Hand-over after the visit to the mountain supply contractor

They build huts and power lines where no road goes, fly their own machines and pay for every repair. They want an electric heavy-lift quadcopter with coaxial rotor pairs, the layout their pilots are trained on, for loads slung underneath. We would build about 100 a year.

What they need:
- Lift 120 kg and hover with it for 8 minutes, with a fifth of the charge left.
- Stay level after any one motor stops, long enough to set the load down or let it go.
- Start from a 4 m square platform without the rotors reaching over its edge.
- Pack into a van bay 1.5 m by 1.5 m and 0.8 m high. They move once or twice a day, so an ordinary hand tool is acceptable.
- Weigh no more than 115 kg ready to fly without load; four people lift it.
- Batteries changed by one person without tools, none over 12 kg. Their trailers charge 18-cell lithium packs, 66.6 V nominal.
- No rotor may be able to start while people change batteries.
- Slings end in a ring of 10 mm steel bar. The pilot must drop the full load by radio, and the ground crew must be able to free it without power.
- Work in steady rain and land hard on rough ground.
- Crews change a broken blade or motor on site with hand tools.

This is a premium machine. A day on the ground costs them more than a better part, but spares must not be exotic.

Our side: we are a metalworking shop. We can neither lay up nor cut carbon plate, and a mould must be justified by some hundreds of pieces a year.

# The design

**What has to be lifted**

The parts add up to about 106 kg, which I use for the flight sums; the harness adds about 5 kg, or 2% at take-off. With 120 kg on the sling that is 226 kg, or 2,220 N: 277 N for each of eight rotors.

The platform limits the rotors. Bought 56-inch folding blades on motors 1,075 mm from the centre sweep 3,578 mm and leave 92 mm between neighbouring discs. A 48-inch propeller would save room but need about 17% more power for the same thrust. Each 56-inch propeller gives 500 N at 2,600 rpm for 35 N m, so hover takes about 277 × 0.07 = 19.4 N m, and the losses between paired rotors (930 N a pair, not 1,000) make it 20.9. A motor kit with a 28 mm stator is rated at 19 N m, which is too little. Torque grows with the stator's length, so I take 36 mm: 19 × 36 / 28 = 24 N m, a tenth above the 21.7 that the full 115 kg asks, and about 45 at peak. It adds half a kilo a motor.

If one motor stops, its partner gives up to 500 N. The opposite arm matches that, and the other two carry 610 N each, out of about 930 N that a pair can give. It balances, but at 35 N m, well over the rating, so only for a short time.

**Energy in pieces that one person can lift**

Eight motors at 20.9 N m and 210 rad/s take 35 kW at the shafts, about 40 kW from the batteries. Four 18-cell, 30 Ah packs hold 8 kWh; four fifths of that lasts about 9.5 minutes, or 9 at the full 115 kg, which takes 6% more power. Three packs would fall short of eight minutes, and a full-power burst of 1,200 A would ask 400 A of each, and the cells give 300. Two larger packs would weigh about 20 kg each. So there are four of about 10 kg, standing upright between the arms. That leaves the belly free for the hook, and each pack lifts straight out.

A pack slides on two acetal rails, and a tooth lets it in one way round only. Its handle rises 4 mm before it lifts the pack, and that movement opens a sprung latch at each end. The plug floats 0.9 mm, so the rails do the guiding.

**Folding**

Arms that fold down would hit the ground: the fold is 525 mm up and the arm beyond it is 740 mm long. Folding sideways by 90° puts the arm's end 780 mm from the centre, 1.56 m overall, too wide for the van. At 135° each arm lies along the next battery, held in a nylon clip, and the machine is 1.28 m square.

The fold must carry 1,000 N at 670 mm, or 670 N m. Two milled 7075 halves meet at flanges, with a 10 mm pin on one side and two captive M8 screws on the other. If the lower screw took everything, levering over the flange edge 71 mm away, it would see 9.4 kN. Tightened to 25 N m, less what the locking insert takes, it is preloaded to about 12 kN, so the joint stays shut. A lever clamp would be quicker, but it would need that same preload and would wear; at two moves a day I take the screws.

The arms are bought carbon tube, 60 by 54. Where the tube leaves the frame the bending stress is 1,000 N × 802 mm / 7,290 mm³ = 110 MPa. A 6 mm drain hole 23 mm further out roughly triples that at its edge, so a tube has to be load-tested there.

**A frame without carbon plate**

Two 4 mm decks of 6061 hold four extruded root blocks, which clamp the tubes. The arm's moment reaches the decks as a couple of about 10 kN over 84 mm. M5 screws in clearance holes would pass that by friction only, so each has a hollow 8 mm dowel round it: 2.5 kN apiece, 79 MPa on the deck's edge.

The landing gear is two bent 6061 tubes, 25 by 3, joined by braces. I take a hard landing as 3 g without load, 820 N a foot, which gives about 165 MPa at the outer bolt hole. On rough ground two feet may take it all: 330 MPa, where 6061-T6 yields at 240 to 275. The tubes must be stronger, sized for that case. The tubes are bent soft to a 56 mm radius, then aged.

**Drive units**

One extruded bracket clamps on the arm's end. Each motor sits on a plate that slides into the bracket's grooves and is held by six screws. The speed controllers stand on the bracket's sides under finned housings, in the rotors' wash. I buy stators, magnet rings and 6004 bearings, and turn or mill the carrier, shaft, can and bell. The rotor bell is also the fan. Each blade pulls about 0.3 kg × 0.3 m × (272 rad/s)² = 6.7 kN on a 12 mm steel pin, which is held above and below the blade.

**Letting go under load**

A plain pin through the ring would carry all 1,200 N. At a friction of 0.3 and a 10 mm crank that alone is 3.6 N m, above the servo's continuous 2. I hang the ring on a hinged jaw instead, 13 mm from its pivot, with the pin under the tip about 65 mm out. The pin then sees a fifth, 240 N, and needs about 0.7 N m at its tip, some 0.4 more in its dry bushes, and at most about 0.3 for the spring, whose 1 mm wire bears some 30 N: 1.4 in all. Its large head is the knob for the ground crew. The load goes through an 8 mm 7075 cross to all four root blocks, at 69 MPa where its arms are narrowest.

**Wiring and safety**

Two copper rings join packs and arms alternately, so in hover each stretch carries about 75 A, 3.2 A/mm² at its holes. Each motor has a 16 mm² pair with a 160 A fuse. The leads pass inside the tube and through the fold, with slack coiled in the arm and a rubber grip at each end. A locking master switch holds the packs' main switches open during a battery change. Crews can forget it, so a magnet in each battery's handle holds a reed switch closed under the lid. Raising the handle 4 mm cuts the field there to (6 / 10)³, about a fifth, and the switch lets go at a third. With the motors stopped, that opens the main switches of all four packs until the master switch is reset. With power on, the motors still can't turn until the pilot arms them by radio.

**Making and mending**

Constant sections are extruded and milled, plates are laser-cut, and the pack lids, corner guards and end covers justify moulds, at 400, 3,200 and 400 a year. The single cap is printed. The frame is built from the bottom plate up. The arms are pinned on, and it is wired from above before its deck closes it; propellers and packs follow.

A blade comes off with the hub cover's two nuts. A motor needs the end cover and one controller housing off, three lugs undone and six plate screws out. A whole arm is slower: its plugs lie under the top deck, so cap and deck must come off.

**Against the brief**

- 120 kg lift: met on calculated thrust, 3,720 N at sea level or about 1.6 times the full take-off weight.
- Eight minutes: met on paper at sea level, as the charge lasts 9 to 9.5 and the motors' rating covers the torque. Thin air takes more power, and near 2,500 m the 9 minutes shrink to eight. We must ask how high they fly; above that the packs need more charge. To be tested, above all for motor temperature.
- One motor out: balances on paper up to about 2,200 m, where the 2,860 N left at sea level falls to the full take-off weight of 2,305 N. Higher sites need more thrust; to be tested.
- Platform: met, 3.58 m.
- Van: met, 1.28 m square and about 0.7 m high.
- Mass: about 111 kg by estimate; the wider, stronger landing gear must stay within the 4 kg left. To be weighed.
- Batteries: met, about 10 kg, no tools, 18 cells. To charge them, the trailers need a lead with the packs' socket that also closes their main switches; it isn't designed yet.
- No start during a battery change: met on paper, as raising any handle cuts the power even if the crew forgets the master switch; to be tested.
- Release: torque met on paper; radio and hand release to be tested under full load.
- Rain: packs and controllers are sealed, but the body only sheds and drains water. To be tested.
- Hard landing: not met yet; on paper the tubes hold my assumed 3 g on four feet, but not on two. The belly plate, and rough ground where one foot takes more, are to be worked out with the new tubes, then tested.
- Repair on site: met for blades and motors; an arm is workshop work.
- Spares: bearings and most screws are standard; whether the 36 mm motor kit, the blades and the captive M8 screws are stock items must be settled with their makers.
- Cost: not costed.

Two weak spots remain. Both motors of a unit lean 3° to the same side. This strengthens yaw on two arms and nearly cancels it on the other two, and the flight controller's mixing must allow for that. And without batteries the machine tips if two neighbouring arms are fully folded while the others are open. So all arms go to 90° first, and the batteries come out last. That order is easily forgotten, so the feet must stand wide enough for any order; how wide is to be worked out, with the legs kept clear of the lower rotors, and it loads the gear tubes more.

The model that follows doesn't have the wider and stronger landing gear yet. We can't release it before that is in.

design.py (build123d, millimetres) builds the pieces and their assembly, and ends with product, the parts list, where each made piece names the folder of its shop programs. Its other words: bodies: what moves as one, the first standing still; joins: how the copies of a body hold; joints: a tree, each at 0 in the pose drawn; stops: copies that meet at the end of a range; followers: pushed along until they touch; springs: their two ends; cables: drawn only; order: each copy with the way it comes from, and how far; show: about six seconds of the product at work; limbs: a latch, tab or flap that bends as part of its piece; carries: the load of its use; yearly: how many are made in a year; spec: the ratings, loads, sizes and flows of such a product; drives: what moves each axis; tools: tool points with their payload; balances: it walks, flies, swims or balances. Part 1 of 5:

FILE: design.py
"""Coaxial heavy-lift quadcopter: four folding arms, eight rotors, four drop-in batteries and a cargo release."""

import math
from functools import cache
from typing import NamedTuple

from build123d import *


# ---- Layout: x runs out along an arm, heights count from the arms' plane ----
ARM_Z = 525  # arms above the floor
ROTOR_X = 1075
MOTOR_TILT = 3  # both motors of a unit lean to the same side of their arm
FOLD_X, FOLD_Y, FOLD_ANGLE = 405, 40, 135  # the fold pin, and the swing into the next arm's clip
TUBE_D, TUBE_BORE = 60, 54
CLAMP_BORE, CLAMP_CORE, CLAMP_LEAD = 60.1, 57, 0.8  # each tube clamp is bored out of its extruded core, down to a shoulder
CLOCK_X, CLOCK_HOLE = (198, ROTOR_X - 48), 5.2  # a screw's tip enters the tube at each clamp, so that it can neither turn nor pull out
PACK_X = 263  # middle of a battery, on the diagonal between two arms

# ---- Screws: pitch, clearance hole ----
PITCH = {3: 0.5, 4: 0.7, 5: 0.8, 6: 1, 8: 1.25, 10: 1.25}  # M10 is fine
CLEAR = {3: 3.4, 4: 4.5, 5: 5.5, 6: 6.6, 8: 9}
CLINCH = {3: (4.2, 0.9, 6.3, 1.5), 4: (5.4, 0.9, 7.9, 2), 6: (8.7, 0.9, 11, 4)}  # pressed-in nuts: shank and its length, body and its height

# ---- Centre frame ----
DECK_T, DECK_EDGE, DECK_HATCH = 4, 212, 62
ROOT_IN, ROOT_OUT, ROOT_W, ROOT_H, ROOT_RING, ROOT_SLIT = 183, 273, 42, 40, 34, 2  # half width, half height
ROOT_SHOULDER, ROOT_POCKET = 3, (38, 13, 36, 10)  # pockets in the outer face: half width, from and to in height, depth
ROOT_SCREW_X, ROOT_SCREW_Y = (193, 254), 30
DOWEL_D, DOWEL_L, DOWEL_HOLE, DOWEL_DEPTH = 8, 10, 8.1, 6.5  # a hollow dowel round each deck screw passes the arm's moment to the decks
ROOT_CLAMP_X, ROOT_CLAMP_Y, ROOT_CLAMP_SEAT = (208, 240), 36, 12
GUIDE_FACE, GUIDE_TIP, GUIDE_TIP_T, GUIDE_WALL = 141, 30, 6, 4  # in the battery's axes
GUIDE_FOOT_X, GUIDE_FOOT_T, GUIDE_SCREW = 215, 5, (224, 24)
GUIDE_WINDOWS = [[(-29, 36), (-29, 2), (15, 2)], [(-19, 36), (21, 5), (21, 36)]]  # upper half of the truss
CATCH_W, CATCH_Z = 22, (19, 29.5)  # window for the latch's barb
RAIL_W, RAIL_IN, RAIL_NOTCH, RAIL_SCREW = 40, 129.5, (20, 18), 14
KEY_W, KEY_DEPTH = 6, 4  # a tooth under the battery passes only the grooved rail, so that it goes in one way round
WALL_T, WALL_FLANGE, WALL_HALF, WALL_EAR, WALL_NOTCH = 2, 24, 118, 140.5, (36, 9)
WALL_SCREW_X, WALL_TOP_SCREW, WALL_LOW_SCREW = 198, 90, 25
CAP_TOP, CAP_FLAT, CAP_SLOPE, CAP_WALL, CAP_SCREW = 90, 59, 31, 2.5, 113
GASKET_T, GASKET_FITTED, DRAIN_PCD = 1.5, 1, 300
CAP_STAR = [(125, 11.5), (76, 29)]  # tip and armpit of each point
CAP_PANEL, CAP_RIB, CAP_DIMPLE, CAP_NOTCH = 46, 3, 67, (3, 1.2, 4)

# ---- Fold joint ----
SLEEVE_L, SLEEVE_D, SLEEVE_BORE, SLEEVE_SEAT, FOLD_WAY, FOLD_EDGE = 95, 68, 60.2, 16, 44, 0.7
LINER_L, LINER_BORE, LINER_FLARE, LINER_WALL, LINER_SET = 90, 30, 20, 2, 0.3  # a bell-mouthed liner in each half keeps the leads off edges and rivets
FLANGE_T, FLANGE_H, FLANGE_SIDE, FLANGE_R = 13, 40, 39, 8
KNUCKLE_R, KNUCKLE_H, KNUCKLE_GAP, KNUCKLE_FLOOR, KNUCKLE_FILLET = 12, 24, 1, 23, 5.2
RIB_TOP, RIB_SIDE = (9, 36.5, 6), (18, 44, 14)  # half width, height, half width of the channel
RIB_END, RIB_FILLET = 35.5, 10.5
RIVET_X, RIVET_HOLE = (26, 54, 82), 4.1
FOLD_PIN_D, BUSH_D, BUSH_L = 10, 12, 12
LOCK_AT = (-30, 31)
LOCK_THREAD, LOCK_WAIST, LOCK_LIP, INSERT_L = 10, 6.2, 2.5, 12  # undone, a lock screw stays behind a threaded lip in the outer flange
CLIP_T, CLIP_WALL, CLIP_MOUTH, CLIP_Y, CLIP_SCREW = 14, 5, 53, 247, (-40, 7)
LAY_R, LAY_ANGLE, LEAD_D, SIGNAL_D, PHASE_D, CORD_D, COAX_Z = 17, 35, 8, 4, 6.5, 3, 19  # leads in the arm
GRIP_T, GRIP_FITTED, GRIP_SQUEEZE, GRIP_PLATE_T, GRIP_SCREW = 6, 5.2, 0.4, 3, 14  # a gland in each end of an arm: rubber between two plates
ANTENNA_X, ANTENNA_Z, ANTENNA_D, ANTENNA_H = 296, 39, 19, 41
SADDLE_L, SADDLE_W = 26, 28

# ---- Drive bracket and speed controllers ----
BRACKET_L, BRACKET_W, BRACKET_H, BRACKET_WALL, BRACKET_RING, BRACKET_WEB = 132, 47, 33, 3.5, 33.5, 7
BRACKET_LUG, BRACKET_CLAMP_X, BRACKET_CLAMP_Z = (13, 38.5), (-50, -20, 10), 35
BRACKET_PORT, TUBE_END = (40.5, 17), 25
BRACKET_RIB, BRACKET_BOSS = (6, 18, 30.5), (12, 36.5)  # ribs for the controllers' screws: width, from and to in height
PLATE_PLAY, TRACK_PLAY, TRACK_STOCK = 0.2, {1: 0.5, -1: 0.2}, 0.6  # the grooves are milled; the tube clamp draws the upper pair in by 0.3
BRACKET_WINDOW = (45, 30, 28)  # cable way to the controllers: place, length, height
PLATE_W, PLATE_Z, PLATE_T, PLATE_SCREW_X = 78, 40, 6, (-40, 0, 40)
PLATE_VENT = (48, 22, 52)
TRACK_LIP, TRACK_OUT, TRACK_TOP = 35, 44, 50
END_OUTLINE = [(53, 31), (48, 36), (33, 36), (27, 41)]  # one quarter of end plate and end cover
END_PLATE_T, END_COVER_T, END_RINGS, END_SEAM, END_BEVEL = 2, 4, ((27, 1.5), (17, 1)), 40, 2
ESC_L, ESC_H, ESC_BASE, ESC_FIN, ESC_FIN_T, ESC_FIN_PITCH, ESC_FINS, ESC_FIN_END = 130, 68, 16.5, 25, 2, 5.2, {-1: 14, 1: 6}, 4
ESC_RIB_X, ESC_RIB_W, ESC_RIB_H, ESC_RIB_EDGE, ESC_SCREW = 21, 20, 40, 2, (60, 27)
ESC_POCKET, ESC_BAY, ESC_CAP_POCKET = (112, 60, 14.4), (20, 45), (15, 56, 37.5)  # for the board, the leads and the capacitors
ESC_BOARD, ESC_SPACER, ESC_BOARD_SCREW_X, ESC_BOARD_SCREW_Y = (110, 57, 2), (6, 3.2, 4), (-51, 32.5), 24.5  # the board stands on the bracket, on spacers
FET_X, FET_PITCH, FET_ROWS, FET_TAB, FET_H = -46.4, 10.8, (1, -13.2), 2.15, 2.3  # two rows of six transistors, and the middle of their cooling tabs
THERMAL_PAD, THERMAL_FITTED, BACK_PAD_T, PLATEAU_W = (64, 7, 1), 0.7, 2, 6.6  # a row of transistors is clamped between two pads, on housing and bracket
ESC_GASKET_T, ESC_GASKET_FITTED, SEAL_SQUEEZE = 1, 0.8, 0.2
TERMINAL_FLANGE, TERMINAL_SHANK, TERMINAL_HOLE, TERMINAL_WASHER = (10, 2.5), (7.8, 3.7), 8, (10, 1)  # M5 bushes, soldered into the board
PHASE_X, PHASE_Y, PHASE_LUG, PHASE_SEAL = (-28, -10.5, 7), 13.5, (10, 1.1, 6.7, 4.5, 16), (48, 3, 0.5)  # lug: ring, thickness, barrel, bore, length; seal: length, thickness, squeeze
POWER_X, POWER_Y, POWER_LUG, POWER_LUG_X = 38.5, 8.5, (11, 1.5, 9, 5.8, 18), 50.5  # the angled lugs reach through the gasket
SIGNAL_X, SIGNAL_SOCKET = 57.5, (45, 21)
BOARD_T = 1.6

FOOT_D, FOOT_SPIGOT, FOOT_PCD = 69, 46, 59
CARRIER_D, CARRIER_Z, CARRIER_TOP, CARRIER_FINS = 128, (53, 56), 112, 8
CARRIER_POCKET, CARRIER_WINDOW = (25, 41, 3), (48, 61, 6)  # inner radius, outer radius, spoke
BEARING_BORE, BEARING_D, BEARING_W, BEARING_Z = 20, 42, 12, (50, 100)
STATOR_D, STATOR_BORE, STATOR_Z, STATOR_H, STATOR_SLOTS, END_TURN = 124, 88, 72, 36, 36, 6
MAGNET_T, MAGNET_POLES = 3, 42
CAN_D, CAN_BORE, CAN_Z = 135, 131, (58, 121)
BELL_D, BELL_WEB, BELL_RING, BELL_TOP, BELL_BOSS = 152, (116, 121), 124.5, 130, 50
BELL_RECESS, BELL_WINDOW, BELL_SPOKES, VANES, VANE_T = 122, (29, 57, 10), 6, 24, 2.5
FAN_LID_T, SHAFT_HEAD, SHAFT_BORE, SHAFT_END = 1.5, (24, 5), 12, 45.5
SHIM_T, CIRCLIP_T, CIRCLIP_SLOT = 1, 1.2, 1.3
PRELOAD_GAP, WAVE_WASHER = 2, (41.6, 35, 0.5)  # between each outer ring and the shoulder: a thrust ring on the loaded side, a wave washer on the other

# ---- Propeller ----
PIVOT_X, BLADE_Z, BLADE_ROOT_D, BLADE_ROOT_T = 42, 149, 39, 12
HUB_PCD, HUB_END_R, HUB_BOSS, HUB_BOSS_TOP, HUB_COVER_T = 38, 20, (44, 44), 149.5, 5
PAD_D, PAD_BORE, PAD_T = 38, 12.3, 1.5  # hard thrust washers, which take the blade's flapping moment
BLADE_PIN_D, BLADE_PIN_HEAD, BLADE_SLEEVE = 12, (18, 3), (16, 12)
BLADE_STEP = 14
BLADE_ROWS = [  # from the pivot: x, leading and trailing edge across, their heights, thickness, taper to the trailing edge
    (0, 16.5, -16.5, 0, 0, 10.5, 0), (21, 19, -19, 0, 0, 11, 0), (38, 21, -21, 1, -1, 11.5, 0.1),
    (56, 24, -26, 3, -4, 11.5, 0.25), (74, 28, -36, 6, -10, 11, 0.45), (92, 32, -46, 8, -16, 10.5, 0.6), (112, 34, -50, 9, -18, 10, 0.7),
    (140, 35, -48.5, 9, -17.5, 9.5, 0.7), (185, 35, -45, 8.5, -16.5, 8.5, 0.7), (258, 35, -39.5, 8, -13, 7.5, 0.7), (345, 33.5, -33.5, 7, -10, 6.5, 0.7),
    (435, 31, -27.5, 6, -7.5, 5.5, 0.7), (520, 27.5, -22, 5, -5.5, 4.5, 0.7), (585, 24, -18, 4, -4, 4, 0.7), (628, 20, -15.5, 3.5, -3, 3.5, 0.65),
    (655, 14, -14, 2.5, -2.5, 3, 0.55), (672, 7, -13, 1.5, -2, 2.5, 0.45)]

# ---- Battery: x across its thickness, outward; y along it ----
CASE_X, CASE_Y, CASE_LOW, CASE_TOP, CASE_WALL = 47.5, 137, -168, 45, 2
PANEL_X, PANEL_RIBS, PANEL_PITCH, PANEL_CREST, PANEL_SLOPE = 43, 10, 21, 6, 4.5
PANEL_SCREW_Z = (-145.5, -82.5, -40.5, 22.5)
PANEL_SEAL_T, PANEL_SEAL_FITTED, PACK_VENT, PACK_VENT_Y = 2, 1.3, (10, 4, 0.3), 117  # foam at the panels' ends; a membrane over a hole in the base
PORT_AT, GROOVE_W, GROOVE_Y = (38.5, 128), 41, 129
BASE_T, TOP_PLATE_T = 3, 3
CASE_GASKET, CASE_SHIM = (86, 240, 1.5), (8, 4, 1)  # under the top plate: the gasket's window and thickness, and the shims that are its stops
TONGUE, TONGUE_BLEND = [(-CASE_X, 59), (-88, 49), (-94, 42)], 6
LID_T, LID_TOP, LID_WALL, LID_EDGE = 4.5, 60, 2.5, 0.8
LID_SEAL_OUT, LID_SEAL_PLAY = 2, 0.4  # the lid's gasket reaches so far beyond the crown, in a recess whose rim is its stop
LID_CROWN = [(34.5, 67), (36.5, 71), (36.5, 114), (24, 114), (24, 127), (-24, 127), (-24, 114), (-40, 114), (-40, 44), (-79, 35), (-86, 28)]
LID_SCREWS = [(41, -62), (41, 0), (41, 62), (-51, -50), (-51, 50), (-84, -42), (-84, 42)]
WINDOW_X, WINDOW = -33, (20, 60, 1)
SCOOP_X, SCOOP_TOP, SCOOP_FLOOR = 4, (48, 156), (34, 90)  # room for the fingers under the handle
LID_SLOT_AT, LID_SLOT = (42, -99), (3, 28, 3)
GUARD_OUT, GUARD_IN, GUARD_H, GUARD_SKIRT, GUARD_WALL = 11.5, 10, 13.5, 6.5, 2
HANDLE_W, HANDLE_T, HANDLE_PAD, HANDLE_SPAN, HANDLE_END, HANDLE_RISE, HANDLE_SCREW, HANDLE_GRIP = 22, 4, 6, 86, 118, 14, 102, (25, 96, 5)
HANDLE_BLEND = 5.5  # the cutter leaves round inside corners at the handle's grip and pads
HANDLE_LIFT, HANDLE_TOE, HANDLE_POST = 4, (126, 2.5), (5, 20)  # pulled, the handle rises on two shoulder screws, and its toes open both latches
CONTACT_Y, CONTACT, HANDLE_MAGNET = 90, (14, 5, 4), (6, 2.5)  # a reed switch under the lid, and the magnet in the handle above it
LATCH_AT, LATCH_PAD, LATCH_W, LATCH_LEG, LATCH_TIP, LATCH_SWING = (141.5, 52.5), 36, 18, (137, 140), 22, 15
LATCH_SPRING_Z, LATCH_SPRING_D, LATCH_WIRE, LATCH_SEAT, LATCH_KNUCKLE, LATCH_PIN_D, LATCH_PIN_L = 38, 5.5, 0.6, 0.8, (9.5, 4.5, 4), 4, 28
CELLS, CELL = 18, (84, 12.4, 198)
CELL_PAD, CELL_PLATE_T, PAD_R = (82, 196, 12), 1.5, 3  # foam on an end plate at each end lets the cells swell by 7%
CELL_FLOOR = (82, 222, 2)
PLUG_X, PLUG, PLUG_SCREW, PLUG_FLOAT = -72, (14, 38, 23), 25, 0.9  # the plug floats on shoulder screws, so that the rails guide the battery
PLUG_FLANGE, PLUG_POST = (21, 60, 2), 4  # it lies on the lid's gasket
BMS, BMS_X, BMS_SCREW = (62, 76, 7), -9, 33

# ---- Landing gear, in the axes of the battery above it ----
GEAR_D, GEAR_WALL, GEAR_BEND, GEAR_X, GEAR_Z, GEAR_LEAN = 25, 3, 56, 198, -60, 12.3  # bends of R40 would crack the aluminium tube
GEAR_PATH = [(42, 0), (167, 0), (283, -463), (128, -463), (82, -255)]  # one half, in the frame's own plane
SOCKET_Y, SOCKET, SOCKET_BOLT = 80, (31, 60, 32), 18
BRACE_D, BRACE_WALL, BRACE_DROP, BRACE_SHORT = 18, 1.5, 194, 17
TEE_WALL, TEE_COLLAR, TEE_SOCKET, TEE_GAP = 3.5, 40, 56, 0.4
TEE_PEG_X, TEE_PEG_D = 40, 6  # pegs that lock the brace

# ---- Inside the centre frame ----
BUS_RINGS, BUS_T, BUS_Z = {"plus": (62, 84), "minus": (88, 110)}, 2, -30
FEED_AT, BUS_POST_ANGLE, BUS_POST, BUS_PIN = (85, 14), 28, (44, 14), 10  # two feeds an arm, side by side
FEED_FUSE, HUB_FUSE, HUB_FUSE_ANGLE = (19, 38), (12, 26), 242
STACK_AT, STACK, HUB_BOARD, TRAY, TRAY_T, DAMPER = 36, (15, 40), 84, 100, 2, 10
SWITCH_AT, GROMMET_AT, SUPPLY_AT, SUPPLY = (-132, 70), (94, -76), (136, -66), (44, 26, 12)
AERIAL_AT, AERIAL = [(-70, 140), (70, -140)], (13, 110)  # the radio's antennas point down from the floor

# ---- Cargo release ----
CROSS_T, CROSS_OUTLINE = 8, [(205, 40), (180, 40), (125, 20), (95, 20), (38, 38)]
FORK_X, FORK_GAP, FORK_WINDOW, FORK_W, FORK_H, FORK_BRIDGE = (-28, 109), (-6, 59), (71, 97), 36, 55, 20
FORK_SCREWS = [(x, y) for x in (-16, 40) for y in (-11.5, 11.5)]
JAW_AT, JAW_T, JAW_SLOT, JAW_BOSS, JAW_TAIL, JAW_SWING = (-13, -91), 8, 9, 9, (20, 2), 80
JAW_NOTCH, JAW_FLANK = (6, 2), 30  # the sling's ring stays at x = 0, so that a fifth of its load rests on the pin: radius, height and flank of its seat
HOOK_PIN_D, HOOK_NOSE, HOOK_BITE, HOOK_KNOB_X, HOOK_KNOB = 10, 48, 7, 120, (30, 4)
HOOK_CLIP, HOOK_SPRING_D, HOOK_WIRE = (8, 16, 1), 13, 1  # a DIN 6799 clip: groove, outside, thickness
CRANK, CRANK_PIN, CRANK_T, CRANK_SWING = 10, (6, 10), 6, 100
SERVO_Y, SERVO_SHEET, SERVO_FOOT_SCREWS = -39, 3, [(140, -2), (164, -2)]

# ---- Worked out ----
DECK_TOP = ROOT_H + DECK_T
ROOT_L, ROOT_MID = ROOT_OUT - ROOT_IN, (ROOT_IN + ROOT_OUT) / 2
STUB_X = ROOT_IN + ROOT_SHOULDER
STUB_L, ARM_TUBE_L = FOLD_X - SLEEVE_SEAT - STUB_X, ROTOR_X + TUBE_END - FOLD_X - SLEEVE_SEAT
FOOT_Z, SEAT_Z = PLATE_Z + PLATE_T, BELL_TOP + FAN_LID_T
SEAT_TOP, COVER_Z = BLADE_Z - BLADE_ROOT_T / 2 - PAD_T, BLADE_Z + BLADE_ROOT_T / 2 + PAD_T
COVER_TOP = COVER_Z + HUB_COVER_T
CIRCLIP_Z = BEARING_Z[0] - SHIM_T - CIRCLIP_T
CASE_RIM, LID_Z, CELL_Z = CASE_TOP - CASE_SHIM[2], CASE_TOP + TOP_PLATE_T, CASE_LOW + CELL_FLOOR[2]
GRIP_X, PLUG_Z = (STUB_X, ROTOR_X + TUBE_END), LID_Z + GASKET_FITTED
CLIP_X = (FOLD_X + FOLD_Y) / math.sqrt(2) + FOLD_Y  # the folded tube's distance from the centre
CROSS_Z, HOOK_Z, SERVO_X = -DECK_TOP - CROSS_T, JAW_AT[1] - HOOK_PIN_D / 2, HOOK_KNOB_X - CRANK_PIN[0] / 2 + CRANK
LEG_SPLAY = math.atan2(GEAR_PATH[2][0] - GEAR_PATH[1][0], -GEAR_PATH[2][1])
TEE_ANGLE = math.degrees(math.asin(math.sin(math.radians(GEAR_LEAN)) * math.cos(LEG_SPLAY)))
BRACE_HALF = GEAR_X + BRACE_DROP * math.sin(math.radians(GEAR_LEAN))
BRACE_L = round(2 * (BRACE_HALF - BRACE_SHORT))

LOW, HIGH = (Align.CENTER, Align.CENTER, Align.MIN), (Align.CENTER, Align.CENTER, Align.MAX)
UP, DOWN, OUT, IN, BOTH = (0, 0, 1), (0, 0, -1), (1, 0, 0), (-1, 0, 0), (-1, 1)


class Bore(NamedTuple):
    """A hole: its mouth, direction, size and depth; its thread, countersink, or reamed wall."""

    at: tuple
    along: tuple
    d: float
    depth: float
    tap: int = 0
    tap_depth: float = 0
    sink: float = 0
    ream: bool = False
    through: bool = True


def clear(at, along, m, depth, sunk=False):
    return Bore(at, along, CLEAR[m], depth, sink=round(2.24 * m, 2) * sunk)


def tapped(at, along, m, depth, through=True):
    return Bore(at, along, round(m - PITCH[m], 1), depth + (0 if through else 3 * PITCH[m]), m, depth, through=through)


def clinched(at, along, m, depth):
    """The hole for a pressed-in nut, which stands at its far end."""
    return Bore(at, along, CLINCH[m][0], depth)


def drill(bores):
    """Cuts the holes into the part that is being built."""
    for b in bores:
        with Locations(Plane(b.at, z_dir=b.along)):
            if b.depth > b.tap_depth:
                Cylinder(b.d / 2, b.depth, align=LOW, mode=Mode.SUBTRACT)
            if b.tap:
                Cylinder(b.tap / 2, b.tap_depth, align=LOW, mode=Mode.SUBTRACT)
            if b.sink:
                Cone(b.sink / 2, b.d / 2, (b.sink - b.d) / 2, align=LOW, mode=Mode.SUBTRACT)


def polar(r, angle):
    return r * math.cos(math.radians(angle)), r * math.sin(math.radians(angle))


def spun(point, angle):
    (c, s), (x, y) = polar(1, angle), point[:2]
    return (c * x - s * y, s * x + c * y, *point[2:])


def corners(x, y):
    return [(i * x, j * y) for i in BOTH for j in BOTH]


def circle_of(d, count, start=0):
    return [polar(d / 2, start + 360 * k / count) for k in range(count)]


def both_sides(half):
    """An outline from its half at +y."""
    return [*half, *((x, -y) for x, y in reversed(half))]


def four_arms(half):
    """An outline from one half of an arm, listed from its tip inward."""
    arm = [(x, -y) for x, y in reversed(half) if x != y] + list(half)
    return [spun(p, 90 * k) for k in range(4) for p in arm]


def outline(points, radius=0):
    """A polygon that faces +z, with rounded corners."""
    area = sum(a[0] * b[1] - a[1] * b[0] for a, b in zip(points, [*points[1:], points[0]]))
    with BuildSketch() as flat:
        Polygon(*(points if area > 0 else points[::-1]), align=None)
        if radius:
            fillet(flat.vertices(), radius)
    return flat.sketch


def sector(inner, outer, spoke, count, radius):
    """One of the windows between the spokes of a wheel, centred on +x."""
    with BuildSketch() as flat:
        Circle(outer)
        Circle(inner, mode=Mode.SUBTRACT)
        apex = spoke / 2 / math.sin(math.pi / count)
        with Locations((apex, 0)):
            Polygon((0, 0), polar(2 * outer, -180 / count), polar(2 * outer, 180 / count), align=None, mode=Mode.INTERSECT)
        fillet(flat.vertices(), radius)
    return flat.sketch


def turned(profile):
    """A round piece from its half section (radius, height)."""
    with BuildPart() as piece:
        with BuildSketch(Plane.XZ):
            add(outline(profile))
        revolve(axis=Axis.Z)
    return piece.part


def ring(outer, inner, height):
    with BuildPart() as piece:
        Cylinder(outer / 2, height, align=LOW)
        Cylinder(inner / 2, height, align=LOW, mode=Mode.SUBTRACT)
    return piece.part


# ======== Motor ========
FOOT_SCREWS, HUB_SCREWS = circle_of(FOOT_PCD, 4, 45), circle_of(HUB_PCD, 4, 45)
SPIGOT_Z = FOOT_Z - 3
CARRIER_OUTSIDE = [  # the stator is bonded on a seat 0.06 under its bore
    (FOOT_SPIGOT / 2 - 0.5, SPIGOT_Z), (FOOT_SPIGOT / 2 - 0.02, SPIGOT_Z + 0.5), (FOOT_SPIGOT / 2 - 0.02, FOOT_Z), (FOOT_D / 2, FOOT_Z), (FOOT_D / 2, CARRIER_Z[0]),
    (CARRIER_D / 2, CARRIER_Z[0]), (CARRIER_D / 2, CARRIER_Z[1]), (STATOR_BORE / 2 + 1.5, CARRIER_Z[1]), (STATOR_BORE / 2 + 1.5, STATOR_Z), (STATOR_BORE / 2 - 0.03, STATOR_Z),
    (STATOR_BORE / 2 - 0.03, STATOR_Z + STATOR_H - 0.5), (STATOR_BORE / 2 - 0.5, STATOR_Z + STATOR_H), (CARRIER_POCKET[0] - 0.5, STATOR_Z + STATOR_H), (CARRIER_POCKET[0] - 0.5, CARRIER_TOP)]
SEAT_R, SHOULDER_R = BEARING_D / 2 + 0.01, 18
SHOULDER_Z = (BEARING_Z[0] + BEARING_W + PRELOAD_GAP, BEARING_Z[1] - PRELOAD_GAP)
CARRIER_INSIDE = [  # two 6004 seats, H7, in which the outer rings slide, with the shoulder that takes the thrust between them
    (SEAT_R + 0.5, CARRIER_TOP), (SEAT_R, CARRIER_TOP - 0.5), (SEAT_R, SHOULDER_Z[1]), (SHOULDER_R, SHOULDER_Z[1]),
    (SHOULDER_R, SHOULDER_Z[0]), (SEAT_R, SHOULDER_Z[0]), (SEAT_R, SPIGOT_Z + 0.5), (SEAT_R + 0.5, SPIGOT_Z)]
CARRIER_HOLES = [tapped((*p, FOOT_Z), UP, 5, CARRIER_Z[1] - FOOT_Z) for p in FOOT_SCREWS] + [
    Bore((*p, CARRIER_Z[0]), UP, 5, CARRIER_Z[1] - CARRIER_Z[0]) for p in circle_of(76, CARRIER_FINS)]  # cooling air


def carrier_pocket():
    return sector(*CARRIER_POCKET, CARRIER_FINS, 5.2)


def carrier_window():
    return sector(*CARRIER_WINDOW, CARRIER_FINS, 4.5)


def make_stator_carrier():
    with BuildPart() as carrier:
        add(turned(CARRIER_OUTSIDE + CARRIER_INSIDE))
        for shape, floor, top in ((carrier_pocket(), CARRIER_Z[1], CARRIER_TOP), (carrier_window(), *CARRIER_Z)):
            with BuildSketch(Plane.XY.offset(floor)):
                with PolarLocations(0, CARRIER_FINS):
                    add(shape)
            extrude(amount=top - floor, mode=Mode.SUBTRACT)
        drill(CARRIER_HOLES)
    return carrier.part


def make_stator():
    with BuildPart() as stator:
        with BuildSketch():
            Circle(STATOR_D / 2)
            Circle(STATOR_BORE / 2, mode=Mode.SUBTRACT)
            with PolarLocations(STATOR_D / 2, STATOR_SLOTS, 180 / STATOR_SLOTS):
                Rectangle(5, 2.5, mode=Mode.SUBTRACT)  # slot mouths
        extrude(amount=STATOR_H)
        with Locations((0, 0, STATOR_H / 2)):
            with PolarLocations(54, STATOR_SLOTS):
                Box(10.5, 7.5, STATOR_H + 2 * END_TURN)  # a coil on each tooth
    return stator.part


def make_magnet_ring():
    with BuildPart() as magnets:
        with BuildSketch():
            Circle(CAN_BORE / 2 - 0.03)
            Circle(CAN_BORE / 2 - MAGNET_T, mode=Mode.SUBTRACT)
            with PolarLocations(CAN_BORE / 2 - MAGNET_T, MAGNET_POLES):
                Rectangle(4, 1.2, mode=Mode.SUBTRACT)  # between the poles
        extrude(amount=STATOR_H + 2)
    return magnets.part


CAN_OUTSIDE = [(CAN_D / 2, CAN_Z[0]), (CAN_D / 2 + 0.5, CAN_Z[0] + 0.5), (CAN_D / 2 + 0.5, CAN_Z[0] + 6), (CAN_D / 2, CAN_Z[0] + 6.5), (CAN_D / 2, CAN_Z[1])]
CAN_INSIDE = [(CAN_BORE / 2 + 0.4, CAN_Z[1]), (CAN_BORE / 2, CAN_Z[1] - 0.4), (CAN_BORE / 2, CAN_Z[0] + 0.4), (CAN_BORE / 2 + 0.4, CAN_Z[0])]


def make_rotor_can():
    return turned(CAN_OUTSIDE + CAN_INSIDE)


BELL_OUTSIDE = [  # the nose bears on the upper bearing's inner ring, and its collar throws water off the seal
    (13, CARRIER_TOP), (13, CARRIER_TOP + 0.4), (15, CARRIER_TOP + 0.4), (15, BELL_WEB[0]),
    (CAN_BORE / 2 - 0.5, BELL_WEB[0]), (CAN_BORE / 2 - 0.03, BELL_WEB[0] + 0.5), (CAN_BORE / 2 - 0.03, CAN_Z[1]), (BELL_D / 2, CAN_Z[1]), (BELL_D / 2, BELL_TOP)]
BELL_INSIDE = [(BEARING_BORE / 2 + 0.5, BELL_TOP), (BEARING_BORE / 2, BELL_TOP - 0.5), (BEARING_BORE / 2, CARRIER_TOP)]
BELL_HOLES = [tapped((*p, BELL_TOP), DOWN, 6, BELL_TOP - BELL_WEB[0]) for p in HUB_SCREWS] + [
    Bore((*p, BELL_RING), DOWN, 2.5, BELL_RING - CAN_Z[1]) for p in circle_of(BELL_D - 8, VANES // 2, 180 / VANES)]  # drains


def bell_window():
    return sector(*BELL_WINDOW, BELL_SPOKES, 5.5)


def make_rotor_bell():
    with BuildPart() as bell:
        add(turned(BELL_OUTSIDE + BELL_INSIDE))
        with BuildSketch(Plane.XY.offset(BELL_RING)):  # the fan's channels
            Circle(BELL_D / 2 + 1)
            Circle(BELL_BOSS / 2, mode=Mode.SUBTRACT)
            with PolarLocations(BELL_D / 2, VANES):
                Rectangle(BELL_D - BELL_RECESS + 4, VANE_T, mode=Mode.SUBTRACT)
        extrude(amount=BELL_TOP - BELL_RING, mode=Mode.SUBTRACT)
        with BuildSketch(Plane.XY.offset(BELL_WEB[1])):
            Circle(BELL_RECESS / 2)
            Circle(BELL_BOSS / 2, mode=Mode.SUBTRACT)
        extrude(amount=BELL_TOP - BELL_WEB[1], mode=Mode.SUBTRACT)
        with BuildSketch(Plane.XY.offset(BELL_WEB[0])):
            with PolarLocations(0, BELL_SPOKES):
                add(bell_window())
        extrude(amount=BELL_WEB[1] - BELL_WEB[0], mode=Mode.SUBTRACT)
        drill(BELL_HOLES)
    return bell.part


def make_fan_lid():
    with BuildPart() as lid:
        with BuildSketch():
            Circle(BELL_D / 2)
            Circle(SHAFT_HEAD[0] / 2 + 0.15, mode=Mode.SUBTRACT)
            with Locations(*HUB_SCREWS):
                Circle(CLEAR[6] / 2, mode=Mode.SUBTRACT)
        extrude(amount=FAN_LID_T)
    return lid.part


SHAFT_JOURNAL, SHAFT_PRESS, SHAFT_GROOVE = BEARING_BORE + 0.01, BEARING_BORE + 0.05, 19  # k5; pressed into the bell; groove for a DIN 471 circlip


def shaft_outside(stock=0):
    r, head = SHAFT_JOURNAL / 2 + stock, SHAFT_HEAD[0] / 2 - 0.02 + stock
    return [(r - 0.5, SHAFT_END), (r, SHAFT_END + 0.5), (r, CIRCLIP_Z), (SHAFT_GROOVE / 2, CIRCLIP_Z), (SHAFT_GROOVE / 2, CIRCLIP_Z + CIRCLIP_SLOT), (r, CIRCLIP_Z + CIRCLIP_SLOT), (r, CARRIER_TOP),
            (SHAFT_PRESS / 2 + stock, CARRIER_TOP + 1), (SHAFT_PRESS / 2 + stock, BELL_TOP), (head, BELL_TOP), (head, BELL_TOP + SHAFT_HEAD[1] - 0.5), (head - 0.5, BELL_TOP + SHAFT_HEAD[1])]


def make_rotor_shaft():
    return turned(shaft_outside() + [(SHAFT_BORE / 2, BELL_TOP + SHAFT_HEAD[1]), (SHAFT_BORE / 2, SHAFT_END)])


def make_bearing_inner_ring():
    return ring(27, BEARING_BORE, BEARING_W)


def make_bearing_outer_ring():
    r = BEARING_D / 2
    return turned([(13.8, 0.4), (17.5, 0.4), (17.5, 0), (r - 0.3, 0), (r, 0.3), (r, BEARING_W - 0.3), (r - 0.3, BEARING_W), (17.5, BEARING_W), (17.5, BEARING_W - 0.4), (13.8, BEARING_W - 0.4)])


def make_shaft_shim():
    return ring(28, BEARING_BORE + 0.1, SHIM_T)


def make_thrust_ring():
    return ring(BEARING_D - 0.2, 30, PRELOAD_GAP)


def make_wave_washer():
    outer, inner, thick = WAVE_WASHER
    wave, turns = (PRELOAD_GAP - thick) / 2, [math.radians(a) for a in range(0, 360, 10)]
    with BuildPart() as washer:
        rims = [Edge.make_spline([(d / 2 * math.cos(a), d / 2 * math.sin(a), wave + wave * math.cos(3 * a)) for a in turns], periodic=True) for d in (inner, outer)]
        extrude(Face.make_surface_from_curves(*rims), amount=thick, dir=UP)
    return washer.part


def circlip(groove, thick, lug, back, eye, wide, gap):
    """A DIN 471 ring, sprung into its groove."""
    inner, across = groove / 2, (gap + wide) / 2
    with BuildPart() as clip:
        with BuildSketch():
            with Locations((0, 0.2 * back)):
                Circle(inner + 0.8 * back)
            with Locations((-across, -0.6 * inner), (across, -0.6 * inner)):
                Rectangle(wide, inner + lug, align=(Align.CENTER, Align.MAX))
            Circle(inner + lug, mode=Mode.INTERSECT)
            Circle(inner, mode=Mode.SUBTRACT)
            Rectangle(gap, inner + 2 * lug, align=(Align.CENTER, Align.MAX), mode=Mode.SUBTRACT)
            with Locations(*[(s * across, -math.sqrt((inner + lug - eye) ** 2 - across**2)) for s in BOTH]):
                Circle(eye / 2, mode=Mode.SUBTRACT)
        extrude(amount=thick)
    return clip.part


def make_shaft_circlip():
    return circlip(SHAFT_GROOVE, CIRCLIP_T, 4, 2.6, 2, 4, 3.6)


# ======== Propeller ========
SEAT_HOLES = [clear((*p, HUB_BOSS_TOP), DOWN, 6, HUB_BOSS_TOP - SEAT_Z) for p in HUB_SCREWS] + [
    Bore((s * PIVOT_X, 0, SEAT_TOP), DOWN, BLADE_PIN_D, SEAT_TOP - SEAT_Z, ream=True) for s in BOTH]
SEAT_POST, POST_TOP = 10, COVER_Z - 0.2  # the post stops short of the cover, so that the nuts set the friction of the blades
SEAT_RECESSES = [((0, 0), SHAFT_HEAD[0], 4), *(((s * PIVOT_X, 0), BLADE_PIN_HEAD[0] + 1, BLADE_PIN_HEAD[1] + 0.2) for s in BOTH)]


def seat_outline():
    with BuildSketch() as flat:
        with Locations((-PIVOT_X, 0), (PIVOT_X, 0)):
            Circle(HUB_END_R)
        Rectangle(2 * PIVOT_X, 2 * HUB_END_R)
    return flat.sketch


def make_hub_seat():
    with BuildPart() as seat:
        with BuildSketch(Plane.XY.offset(SEAT_Z)):
            add(seat_outline())
        extrude(amount=SEAT_TOP - SEAT_Z)
        with Locations((0, 0, SEAT_TOP)):
            Box(HUB_BOSS[0], 2 * HUB_END_R, HUB_BOSS_TOP - SEAT_TOP, align=LOW)  # its ends stop the folded blades
            Cylinder(SEAT_POST / 2, POST_TOP - SEAT_TOP, align=LOW)
        for at, d, depth in SEAT_RECESSES:
            with Locations((*at, SEAT_Z)):
                Cylinder(d / 2, depth, align=LOW, mode=Mode.SUBTRACT)
        drill(SEAT_HOLES)
    return seat.part


COVER_WAIST, COVER_SLOT = 11, (46, 7, 2)
COVER_HOLES = [Bore((s * PIVOT_X, 0, HUB_COVER_T), DOWN, BLADE_PIN_D, HUB_COVER_T, ream=True) for s in BOTH]


def cover_outline():
    with BuildSketch() as flat:
        with Locations((-PIVOT_X, 0), (PIVOT_X, 0)):
            Circle(HUB_END_R)
        Rectangle(2 * PIVOT_X, 2 * COVER_WAIST)
        fillet([v for v in flat.vertices() if abs(v.X) < PIVOT_X and abs(abs(v.Y) - COVER_WAIST) < 0.01], 12)
    return flat.sketch


def cover_slot():
    with BuildSketch() as flat:
        SlotOverall(*COVER_SLOT[:2])
    return flat.sketch


def make_hub_cover():
    with BuildPart() as cover:
        extrude(cover_outline(), amount=HUB_COVER_T)
        with BuildSketch(Plane.XY.offset(HUB_COVER_T)):
            add(cover_slot())
        extrude(amount=-COVER_SLOT[2], mode=Mode.SUBTRACT)
        drill(COVER_HOLES)
    return cover.part


BLADE_WASHER, BLADE_PIN_TOP = (22, 6.6, 2), COVER_TOP + 12
PIN_SHOULDER, PIN_HEAD_Z = COVER_TOP - 0.5, SEAT_Z + 0.2 + BLADE_PIN_HEAD[1]
PIN_PRESS, PIN_JOURNAL = BLADE_PIN_D + 0.06, BLADE_PIN_D - 0.03


def blade_pin_outside(stock=0):
    """Pressed into the seat up to its head, running in the blade, M6 at the top."""
    press, journal = PIN_PRESS / 2 + stock, PIN_JOURNAL / 2 + stock
    return [(BLADE_PIN_HEAD[0] / 2, SEAT_Z + 0.2), (BLADE_PIN_HEAD[0] / 2, PIN_HEAD_Z), (press, PIN_HEAD_Z), (press, SEAT_TOP - 1), (journal, SEAT_TOP - 0.2),
            (journal, PIN_SHOULDER - 0.5), (journal - 0.5, PIN_SHOULDER), (3, PIN_SHOULDER), (3, BLADE_PIN_TOP - 0.7), (2.3, BLADE_PIN_TOP)]


def make_blade_pin():
    profile = blade_pin_outside()
    return turned([(0, profile[0][1]), *profile, (0, BLADE_PIN_TOP)])


def make_blade_pad():
    return ring(PAD_D, PAD_BORE, PAD_T)


def make_blade_sleeve():
    return ring(BLADE_SLEEVE[0], BLADE_PIN_D, BLADE_SLEEVE[1])


def make_blade_washer():
    return ring(*BLADE_WASHER)


def blade_face(row, side, hand):
    """The upper (1) or lower (-1) side of an aerofoil, from leading to trailing edge; it is upright at both."""
    x, lead, trail, lead_z, trail_z, thick, taper = row
    turns = [math.pi * k / 10 for k in range(11)]
    half = thick / 2 / max(math.sin(t) * (1 + taper * math.cos(t)) for t in turns)
    points = []
    for t in turns:
        along = (1 - math.cos(t)) / 2
        camber = 1.4 * taper * thick * along * (1 - along)
        points.append((x, hand * (lead + (trail - lead) * along), lead_z + (trail_z - lead_z) * along + camber + side * half * math.sin(t) * (1 + taper * math.cos(t))))
    return Edge.make_spline(points, [(0, 0, side * half * (1 + taper)), (0, 0, -side * half * (1 - taper))], parameters=turns, scale=False)


@cache
def blade_stations():
    """Aerofoils at even steps, on curves that pass through the rows and never overshoot them."""
    pairs = list(zip(BLADE_ROWS, BLADE_ROWS[1:]))
    rates = [[(v - u) / (b[0] - a[0]) for u, v in zip(a, b)] for a, b in pairs]
    slopes = [rates[0], *([2 * p * q / (p + q) if p * q > 0 else 0 for p, q in zip(a, b)] for a, b in zip(rates, rates[1:])), rates[-1]]
    stations = []
    for x in range(0, BLADE_ROWS[-1][0] + 1, BLADE_STEP):
        k, (a, b) = next((k, pair) for k, pair in enumerate(pairs) if x <= pair[1][0])
        h = b[0] - a[0]
        t = (x - a[0]) / h
        stations.append([(1 - t) ** 2 * ((1 + 2 * t) * u + t * h * p) + t * t * ((3 - 2 * t) * v + (t - 1) * h * q) for u, v, p, q in zip(a, b, slopes[k], slopes[k + 1])])
    return stations


def blade_root():
    r, h = BLADE_ROOT_D / 2, BLADE_ROOT_T / 2
    return turned([(0, -h), (r - 0.2, -h), (r, 0), (r - 0.2, h), (0, h)])


BLADE_HOLE = Bore((0, 0, BLADE_ROOT_T / 2), DOWN, BLADE_SLEEVE[0] + 0.25, BLADE_ROOT_T)  # the sleeve is bonded in


@cache
def make_blade_ccw():
    """A propeller maker's carbon-epoxy blade, sold in balanced pairs."""
    with BuildPart() as blade:
        loft([Face(Wire([blade_face(row, side, 1) for side in BOTH])) for row in blade_stations()])
        add(blade_root())
        drill([BLADE_HOLE])
    return blade.part


def make_blade_cw():
    with BuildPart() as blade:
        add(mirror(make_blade_ccw(), about=Plane.XZ, mode=Mode.PRIVATE))
    return blade.part


# ======== Drive bracket: an extrusion along the arm ========
def leaning(y, z, side=1):
    """A point of the upper (1) or lower (-1) motor's axes in the bracket's section."""
    y, z = spun((y, z), -MOTOR_TILT)
    return y, side * z


@cache
def bracket_section():
    inner, stock, (rib, rib_low, rib_high) = BRACKET_W - BRACKET_WALL, TRACK_STOCK, BRACKET_RIB
    track = [(TRACK_OUT, PLATE_Z - 2), (TRACK_OUT, TRACK_TOP - 3), (TRACK_OUT - 3, TRACK_TOP), (TRACK_LIP, TRACK_TOP), (TRACK_LIP, FOOT_Z - stock), (PLATE_W / 2 - stock, FOOT_Z - stock),
             (PLATE_W / 2 - stock, PLATE_Z + stock), (TRACK_LIP, PLATE_Z + stock), (TRACK_LIP, PLATE_Z - 3)]
    with BuildSketch() as flat:
        Circle(BRACKET_RING)
        Rectangle(2 * BRACKET_W, BRACKET_WEB)
        with Locations((0, BRACKET_LUG[1])):
            Rectangle(2 * BRACKET_LUG[0], 12, align=(Align.CENTER, Align.MAX))
        for s in BOTH:
            upper = [(s * BRACKET_W, BRACKET_H), *(leaning(s * y, z) for y, z in track), (s * inner, BRACKET_H - 5)]
            add(outline(upper + [(y, -z) for y, z in reversed(upper)]))
        with Locations((0, -BRACKET_BOSS[1])):
            Rectangle(BRACKET_BOSS[0], 10, align=(Align.CENTER, Align.MIN))
        with Locations(*corners(BRACKET_W - rib / 2, (rib_low + rib_high) / 2)):
            Rectangle(rib, rib_high - rib_low)
        with Locations(*corners(*BRACKET_PORT)):
            Circle(3.9)
            Circle(1.65, mode=Mode.SUBTRACT)  # screw ports
        Circle(CLAMP_CORE / 2, mode=Mode.SUBTRACT)
    return flat.sketch


def track_room(side):
    """The room of the upper (1) or lower (-1) motor plate: its edges across, and its faces. The screws spring the rails in against it."""
    return (-PLATE_W / 2, PLATE_W / 2 + TRACK_PLAY[side]), (PLATE_Z, FOOT_Z + PLATE_PLAY)


def clamp_bore(mouth, way, depth):
    """Bores a tube clamp in the part that is being built."""
    with Locations(Plane((mouth, 0, 0), z_dir=(way, 0, 0))):
        Cylinder(CLAMP_BORE / 2, depth, align=LOW, mode=Mode.SUBTRACT)
        Cone(CLAMP_BORE / 2 + CLAMP_LEAD, CLAMP_BORE / 2, CLAMP_LEAD, align=LOW, mode=Mode.SUBTRACT)


def bracket_window():
    with BuildSketch() as flat:
        with Locations((BRACKET_WINDOW[0], 0)):
            RectangleRounded(*BRACKET_WINDOW[1:], 5.5)
    return flat.sketch


PLATE_SCREW_Z = PLATE_Z + PLATE_T / 2
ESC_BOARD_SCREWS = [(x, s * ESC_BOARD_SCREW_Y) for x in ESC_BOARD_SCREW_X for s in BOTH]
TRACK_HOLES = [clear((x, *leaning(t * TRACK_OUT, PLATE_SCREW_Z, s)), (0, *leaning(-t, 0, s)), 4, TRACK_OUT - PLATE_W / 2) for s in (1, -1) for t in BOTH for x in PLATE_SCREW_X]
BRACKET_CLOCK = tapped((CLOCK_X[1] - ROTOR_X, 0, -BRACKET_BOSS[1]), UP, 5, BRACKET_BOSS[1] - TUBE_D / 2 + 0.5)
BRACKET_HOLES = [
    *(tapped((s * BRACKET_L / 2, y, z), (-s, 0, 0), 4, 10) for s in BOTH for y, z in corners(*BRACKET_PORT)),
    *(tapped((x, s * BRACKET_W, z), (0, -s, 0), m, BRACKET_RIB[0]) for s in BOTH for m, places in ((4, corners(*ESC_SCREW)), (3, ESC_BOARD_SCREWS)) for x, z in places),
    *(Bore((x, -BRACKET_W - 1, BRACKET_CLAMP_Z), (0, 1, 0), 8, 15) for x in BRACKET_CLAMP_X),  # way in for the clamp screws
    *(clear((x, -BRACKET_LUG[0], BRACKET_CLAMP_Z), (0, 1, 0), 4, BRACKET_LUG[0] - ROOT_SLIT / 2) for x in BRACKET_CLAMP_X),
    *(tapped((x, ROOT_SLIT / 2, BRACKET_CLAMP_Z), (0, 1, 0), 4, BRACKET_LUG[0] - ROOT_SLIT / 2) for x in BRACKET_CLAMP_X),
    BRACKET_CLOCK, *TRACK_HOLES]


def make_drive_bracket():
    with BuildPart() as bracket:
        with BuildSketch(Plane.YZ):
            add(bracket_section())
        extrude(amount=BRACKET_L / 2, both=True)
        clamp_bore(-BRACKET_L / 2, 1, BRACKET_L / 2 + TUBE_END)
        with BuildSketch(Plane.YZ):
            for side in BOTH:
                (left, right), (low, high) = track_room(side)
                add(outline([leaning(y, z, side) for y, z in ((left, low), (right, low), (right, high), (left, high))]))
        extrude(amount=BRACKET_L / 2, both=True, mode=Mode.SUBTRACT)
        with BuildSketch(Plane.XZ):
            add(bracket_window())
        extrude(amount=BRACKET_W, both=True, mode=Mode.SUBTRACT)
        Box(BRACKET_L, ROOT_SLIT, BRACKET_LUG[1], align=LOW, mode=Mode.SUBTRACT)  # the clamp's slit
        drill(BRACKET_HOLES)
    return bracket.part


PLATE_HOLES = [clear((*p, PLATE_Z), UP, 5, PLATE_T, sunk=True) for p in FOOT_SCREWS]
PLATE_EDGE_HOLES = [tapped((x, s * PLATE_W / 2, PLATE_SCREW_Z), (0, -s, 0), 4, 8, through=False) for s in BOTH for x in PLATE_SCREW_X]


def plate_outline():
    with BuildSketch() as flat:
        Rectangle(BRACKET_L - PLATE_PLAY, PLATE_W)  # it stops on the end plate
        chamfer(flat.vertices(), 1)
    return flat.sketch


def plate_vents():
    with BuildSketch() as flat:
        with Locations((-PLATE_VENT[0], 0), (PLATE_VENT[0], 0)):
            RectangleRounded(*PLATE_VENT[1:], 6)
    return flat.sketch


def make_motor_plate():
    with BuildPart() as plate:
        with BuildSketch(Plane.XY.offset(PLATE_Z)):
            add(plate_outline())
            add(plate_vents(), mode=Mode.SUBTRACT)
            Circle(FOOT_SPIGOT / 2, mode=Mode.SUBTRACT)
        extrude(amount=PLATE_T)
        drill(PLATE_HOLES + PLATE_EDGE_HOLES)
    return plate.part

def end_outline():
    return outline(both_sides(END_OUTLINE + [(-x, y) for x, y in reversed(END_OUTLINE)]), 2)


def make_end_plate():
    with BuildPart() as plate:
        with BuildSketch():
            add(end_outline())
            Circle(TUBE_D / 2 + 0.3, mode=Mode.SUBTRACT)
            with Locations(*corners(*BRACKET_PORT)):
                Circle(CLEAR[4] / 2, mode=Mode.SUBTRACT)
        extrude(amount=END_PLATE_T)
    return plate.part


def make_end_cover():
    with BuildPart() as cover:
        extrude(end_outline(), amount=END_COVER_T, taper=3)
        with BuildSketch(Plane.YZ):  # bevels at top and bottom
            with Locations(*[(s * END_OUTLINE[-1][1], END_COVER_T) for s in BOTH]):
                RegularPolygon(END_BEVEL, 4)
        extrude(amount=END_OUTLINE[0][0], both=True, mode=Mode.SUBTRACT)
        with BuildSketch(Plane.XY.offset(END_COVER_T)):  # rings, seams, chevrons and diamonds in its face
            for r, wide in END_RINGS:
                Circle(r)
                Circle(r - wide, mode=Mode.SUBTRACT)
            with Locations((-END_SEAM, 0), (END_SEAM, 0)):
                Rectangle(1, 2 * END_OUTLINE[-1][1])
            for s in BOTH:
                with Locations(*[Location((s * 48, y), -s * 55) for y in (-17, 0, 17)], *[Location((s * 32, t * y), -s * t * 45) for t in BOTH for y in (15, 21, 27)]):
                    Rectangle(7, 1.6)
                with Locations((s * 24, 34), (s * 24, -34)):
                    RegularPolygon(4.5, 4)
        extrude(amount=-0.8, mode=Mode.SUBTRACT)
        drill([clear((*p, END_COVER_T), DOWN, 4, END_COVER_T, sunk=True) for p in corners(*BRACKET_PORT)])
    return cover.part


# ======== Speed controller: x along the arm, y toward its motor, z away from the bracket ========
# The board is screwed to the bracket with its terminals facing out, and is wired there; the finned housing goes on last, as its lid.
ESC_FIN_X = [s * ((ESC_L - ESC_FIN_T) / 2 - k * ESC_FIN_PITCH) for s, count in ESC_FINS.items() for k in range(count)]
ESC_BOARD_Z = ESC_SPACER[2] - ESC_GASKET_FITTED
ESC_TOP = ESC_BOARD_Z + ESC_BOARD[2]
ESC_PLATEAU, LUG_Z = ESC_TOP + THERMAL_FITTED, ESC_TOP + TERMINAL_FLANGE[1]
PHASE_Z, PHASE_MID = LUG_Z + PHASE_LUG[1] - PHASE_LUG[2] / 2, PHASE_X[1]  # the middle of the motor's leads
ESC_HOLES = [clear((*p, 0), UP, 4, ESC_BASE) for p in corners(*ESC_SCREW)]
BRIDGE_X = [FET_X + (2 * k + 0.5) * FET_PITCH for k in range(3)]
TAB_ROWS = [(BRIDGE_X[1], y + FET_TAB) for y in FET_ROWS]
PHASE_TERMINALS, POWER_TERMINALS = [(x, PHASE_Y) for x in PHASE_X], [(POWER_X, s * POWER_Y) for s in BOTH]  # minus, plus


@cache
def esc_section():
    with BuildSketch() as flat:
        Rectangle(ESC_L, ESC_BASE, align=(Align.CENTER, Align.MIN))
        with Locations(*[(x, 0) for x in ESC_FIN_X]):
            Rectangle(ESC_FIN_T, ESC_FIN, align=(Align.CENTER, Align.MIN))
        with Locations((ESC_RIB_X, 0)):
            Rectangle(ESC_RIB_W, ESC_RIB_H, align=(Align.CENTER, Align.MIN))
        chamfer(flat.vertices().group_by(Axis.Y)[-1], ESC_RIB_EDGE)
    return flat.sketch


def esc_bay():
    with BuildSketch() as flat:
        with Locations((ESC_SCREW[0], 0)):
            RectangleRounded(*ESC_BAY, 5.5, align=(Align.MAX, Align.CENTER))
    return flat.sketch


def esc_pocket():
    with BuildSketch() as flat:
        RectangleRounded(*ESC_POCKET[:2], 5.5)
        add(esc_bay())
    return flat.sketch


def esc_recess():
    """Room for the board's parts, lugs and screws, round the two plateaus that cool the transistors."""
    x, y, end, half = ESC_POCKET[0] / 2, ESC_POCKET[1] / 2, BRIDGE_X[1] + THERMAL_PAD[0] / 2, PLATEAU_W / 2
    plateaus = [p for _, row in TAB_ROWS for p in ((-x, row + half), (end, row + half), (end, row - half), (-x, row - half))]
    with BuildSketch() as flat:
        add(outline([(ESC_SCREW[0], -y), (ESC_SCREW[0], y), (-x, y), *plateaus, (-x, -y)], 3.2))
        add(esc_pocket(), mode=Mode.INTERSECT)
    return flat.sketch


def esc_notch():
    with BuildSketch() as flat:
        with Locations((PHASE_MID, ESC_H / 2)):
            Rectangle(PHASE_SEAL[0], ESC_H - ESC_POCKET[1] + 2)
    return flat.sketch


def esc_capacitor_pocket():
    with BuildSketch() as flat:
        with Locations((ESC_RIB_X, 0)):
            RectangleRounded(*ESC_CAP_POCKET[:2], 5.5)
    return flat.sketch


def esc_corner_notches():
    with BuildSketch() as flat:
        with Locations(*corners(ESC_SCREW[0] + 4, ESC_SCREW[1] + 4)):
            Rectangle(16, 17)
    return flat.sketch


def esc_bevels():
    """The ends of both banks of fins and of the rib are bevelled: from and to along the arm, height, size."""
    banks = [[x for x in ESC_FIN_X if s * (x - ESC_RIB_X) > 0] for s in BOTH]
    return [*((min(bank) - ESC_FIN_T / 2, max(bank) + ESC_FIN_T / 2, ESC_FIN, ESC_FIN_END) for bank in banks), (ESC_RIB_X - ESC_RIB_W / 2, ESC_RIB_X + ESC_RIB_W / 2, ESC_RIB_H, ESC_RIB_EDGE)]


def make_controller_housing():
    with BuildPart() as housing:
        with BuildSketch(Plane.XZ):
            add(esc_section())
        extrude(amount=ESC_H / 2, both=True)
        for shape, depth in ((esc_pocket(), ESC_PLATEAU), (esc_recess(), ESC_POCKET[2]), (esc_capacitor_pocket(), ESC_CAP_POCKET[2]), (esc_notch(), 2 * PHASE_Z)):
            extrude(shape, amount=depth, mode=Mode.SUBTRACT)
        with BuildSketch(Plane.XY.offset(ESC_BASE)):
            add(esc_corner_notches())
        extrude(amount=ESC_FIN, mode=Mode.SUBTRACT)
        for start, end, top, size in esc_bevels():
            with BuildSketch(Plane.YZ.offset(start)):
                with Locations(*[(s * ESC_H / 2, top) for s in BOTH]):
                    RegularPolygon(size, 4)
            extrude(amount=end - start, mode=Mode.SUBTRACT)
        drill(ESC_HOLES)
    return housing.part


def bare_board(shape, thickness, screws, m, terminals=()):
    with BuildPart() as board:
        with BuildSketch():
            add(shape)
            for places, d in ((screws, {3: 3.2, 4: 4.3}[m]), (terminals, TERMINAL_HOLE)):
                for at in places:
                    with Locations(at):
                        Circle(d / 2, mode=Mode.SUBTRACT)
        extrude(amount=thickness)
    return board.part


def esc_board_outline():
    """Notched for the barrels of the lugs."""
    x, y, room = ESC_BOARD[0] / 2, ESC_BOARD[1] / 2, POWER_LUG[2] / 2 + 1
    back, half, left, right, floor = POWER_LUG_X - room, POWER_Y + room, PHASE_X[0] - room, PHASE_X[2] + room, PHASE_Y + PHASE_LUG[4] / 2 - 1
    return outline([(-x, -y), (x, -y), (x, -half), (back, -half), (back, half), (x, half), (x, y), (right, y), (right, floor), (left, floor), (left, y), (-x, y)], 3)


def make_controller_board():
    return bare_board(esc_board_outline(), ESC_BOARD[2], ESC_BOARD_SCREWS, 3, PHASE_TERMINALS + POWER_TERMINALS)


def terminal_outside():
    (flange, high), (shank, deep) = TERMINAL_FLANGE, TERMINAL_SHANK
    return [(shank / 2 - 0.4, -deep), (shank / 2, 0.4 - deep), (shank / 2, 0), (flange / 2, 0), (flange / 2, high)]


def make_terminal_bush():
    """Its wall is 28 mm2 of copper, more than the lead that it takes; the lug lies on the flange."""
    return turned([(2.5, -TERMINAL_SHANK[1]), *terminal_outside(), (2.5, TERMINAL_FLANGE[1])])


def lug_palm(across, thick, neck, reach):
    with BuildPart() as palm:
        with BuildSketch():
            Circle(across / 2)
            Rectangle(reach, neck, align=(Align.MIN, Align.CENTER))
            Circle(2.65, mode=Mode.SUBTRACT)
        extrude(amount=thick)
    return palm.part


def make_phase_lug():
    across, thick, barrel, bore, long = PHASE_LUG
    with BuildPart() as lug:
        add(lug_palm(across, thick, bore, long / 2 + 1))
        with BuildSketch(Plane.YZ.offset(long / 2)):
            with Locations((0, thick - barrel / 2 - 0.05)):
                Circle(barrel / 2)
                Circle(bore / 2, mode=Mode.SUBTRACT)
        extrude(amount=long / 2)
    return lug.part


def make_supply_lug():
    (across, thick, barrel, bore, long), reach = POWER_LUG, POWER_LUG_X - POWER_X
    r, end = barrel / 2, thick - long
    with BuildPart() as lug:
        add(lug_palm(across, thick, barrel - 1, reach))
        with Locations((reach, 0, 0)):
            add(turned([(0, thick), (r - thick, thick), (r, 0), (r, end), (bore / 2, end), (bore / 2, -3), (0, -1)]))
    return lug.part


def make_terminal_screw():
    with BuildPart() as piece:
        with Locations((0, 0, TERMINAL_WASHER[1])):
            add(screw("ISO7380 M5x8"))
        add(ring(TERMINAL_WASHER[0], 4, TERMINAL_WASHER[1]))  # pressed flat
    return piece.part


def make_board_spacer():
    return ring(*ESC_SPACER)


ESC_GASKET = (ESC_L, 2 * BRACKET_H)
ESC_GASKET_HOLES = [*((p, CLEAR[4]) for p in corners(*ESC_SCREW)), *((p, ESC_SPACER[0] - SEAL_SQUEEZE) for p in ESC_BOARD_SCREWS),
                    *(((POWER_LUG_X, y), POWER_LUG[2] - 2 * SEAL_SQUEEZE) for _, y in POWER_TERMINALS), ((SIGNAL_X, 0), SIGNAL_D - SEAL_SQUEEZE)]


def soft_pad(size, holes=(), radius=PAD_R):
    with BuildPart() as pad:
        with BuildSketch():
            RectangleRounded(*size[:2], radius)
            for at, d in holes:
                with Locations(at):
                    Circle(d / 2, mode=Mode.SUBTRACT)
        extrude(amount=size[2])
    return pad.part


def make_controller_gasket():
    """It closes the housing's back; its tight holes are stretched over the supply lugs, the signal lead and the spacers."""
    with BuildPart() as gasket:
        add(soft_pad((*ESC_GASKET, ESC_GASKET_T), ESC_GASKET_HOLES))
        with BuildSketch():
            with Locations(*TAB_ROWS):  # windows for the back pads
                RectangleRounded(THERMAL_PAD[0] + 2, THERMAL_PAD[1] + 2, PAD_R)
        extrude(amount=ESC_GASKET_T, mode=Mode.SUBTRACT)
    return gasket.part


def make_phase_seal():
    """One half: the motor's leads are laid into the one on the gasket, and the housing brings the other down on them."""
    long, thick, squeeze = PHASE_SEAL
    with BuildPart() as seal:
        with BuildSketch():
            with Locations((0, SEAL_SQUEEZE)):
                RectangleRounded(long + 2 * squeeze, PHASE_Z + squeeze + SEAL_SQUEEZE, 0.5, align=(Align.CENTER, Align.MAX))
            with Locations(*[(x - PHASE_MID, 0) for x in PHASE_X]):
                Circle((PHASE_D - SEAL_SQUEEZE) / 2, mode=Mode.SUBTRACT)
        extrude(amount=thick)
    return seal.part


def make_thermal_pad():
    return soft_pad(THERMAL_PAD)


def make_back_pad():
    return soft_pad((*THERMAL_PAD[:2], BACK_PAD_T))


# ======== Fold joint: the joint face is x = 0; way is 1 for the outer half and -1 for the inner ========
RIVET_WAYS = [(0, 1), (1, 0), (0, -1), (-1, 0)]
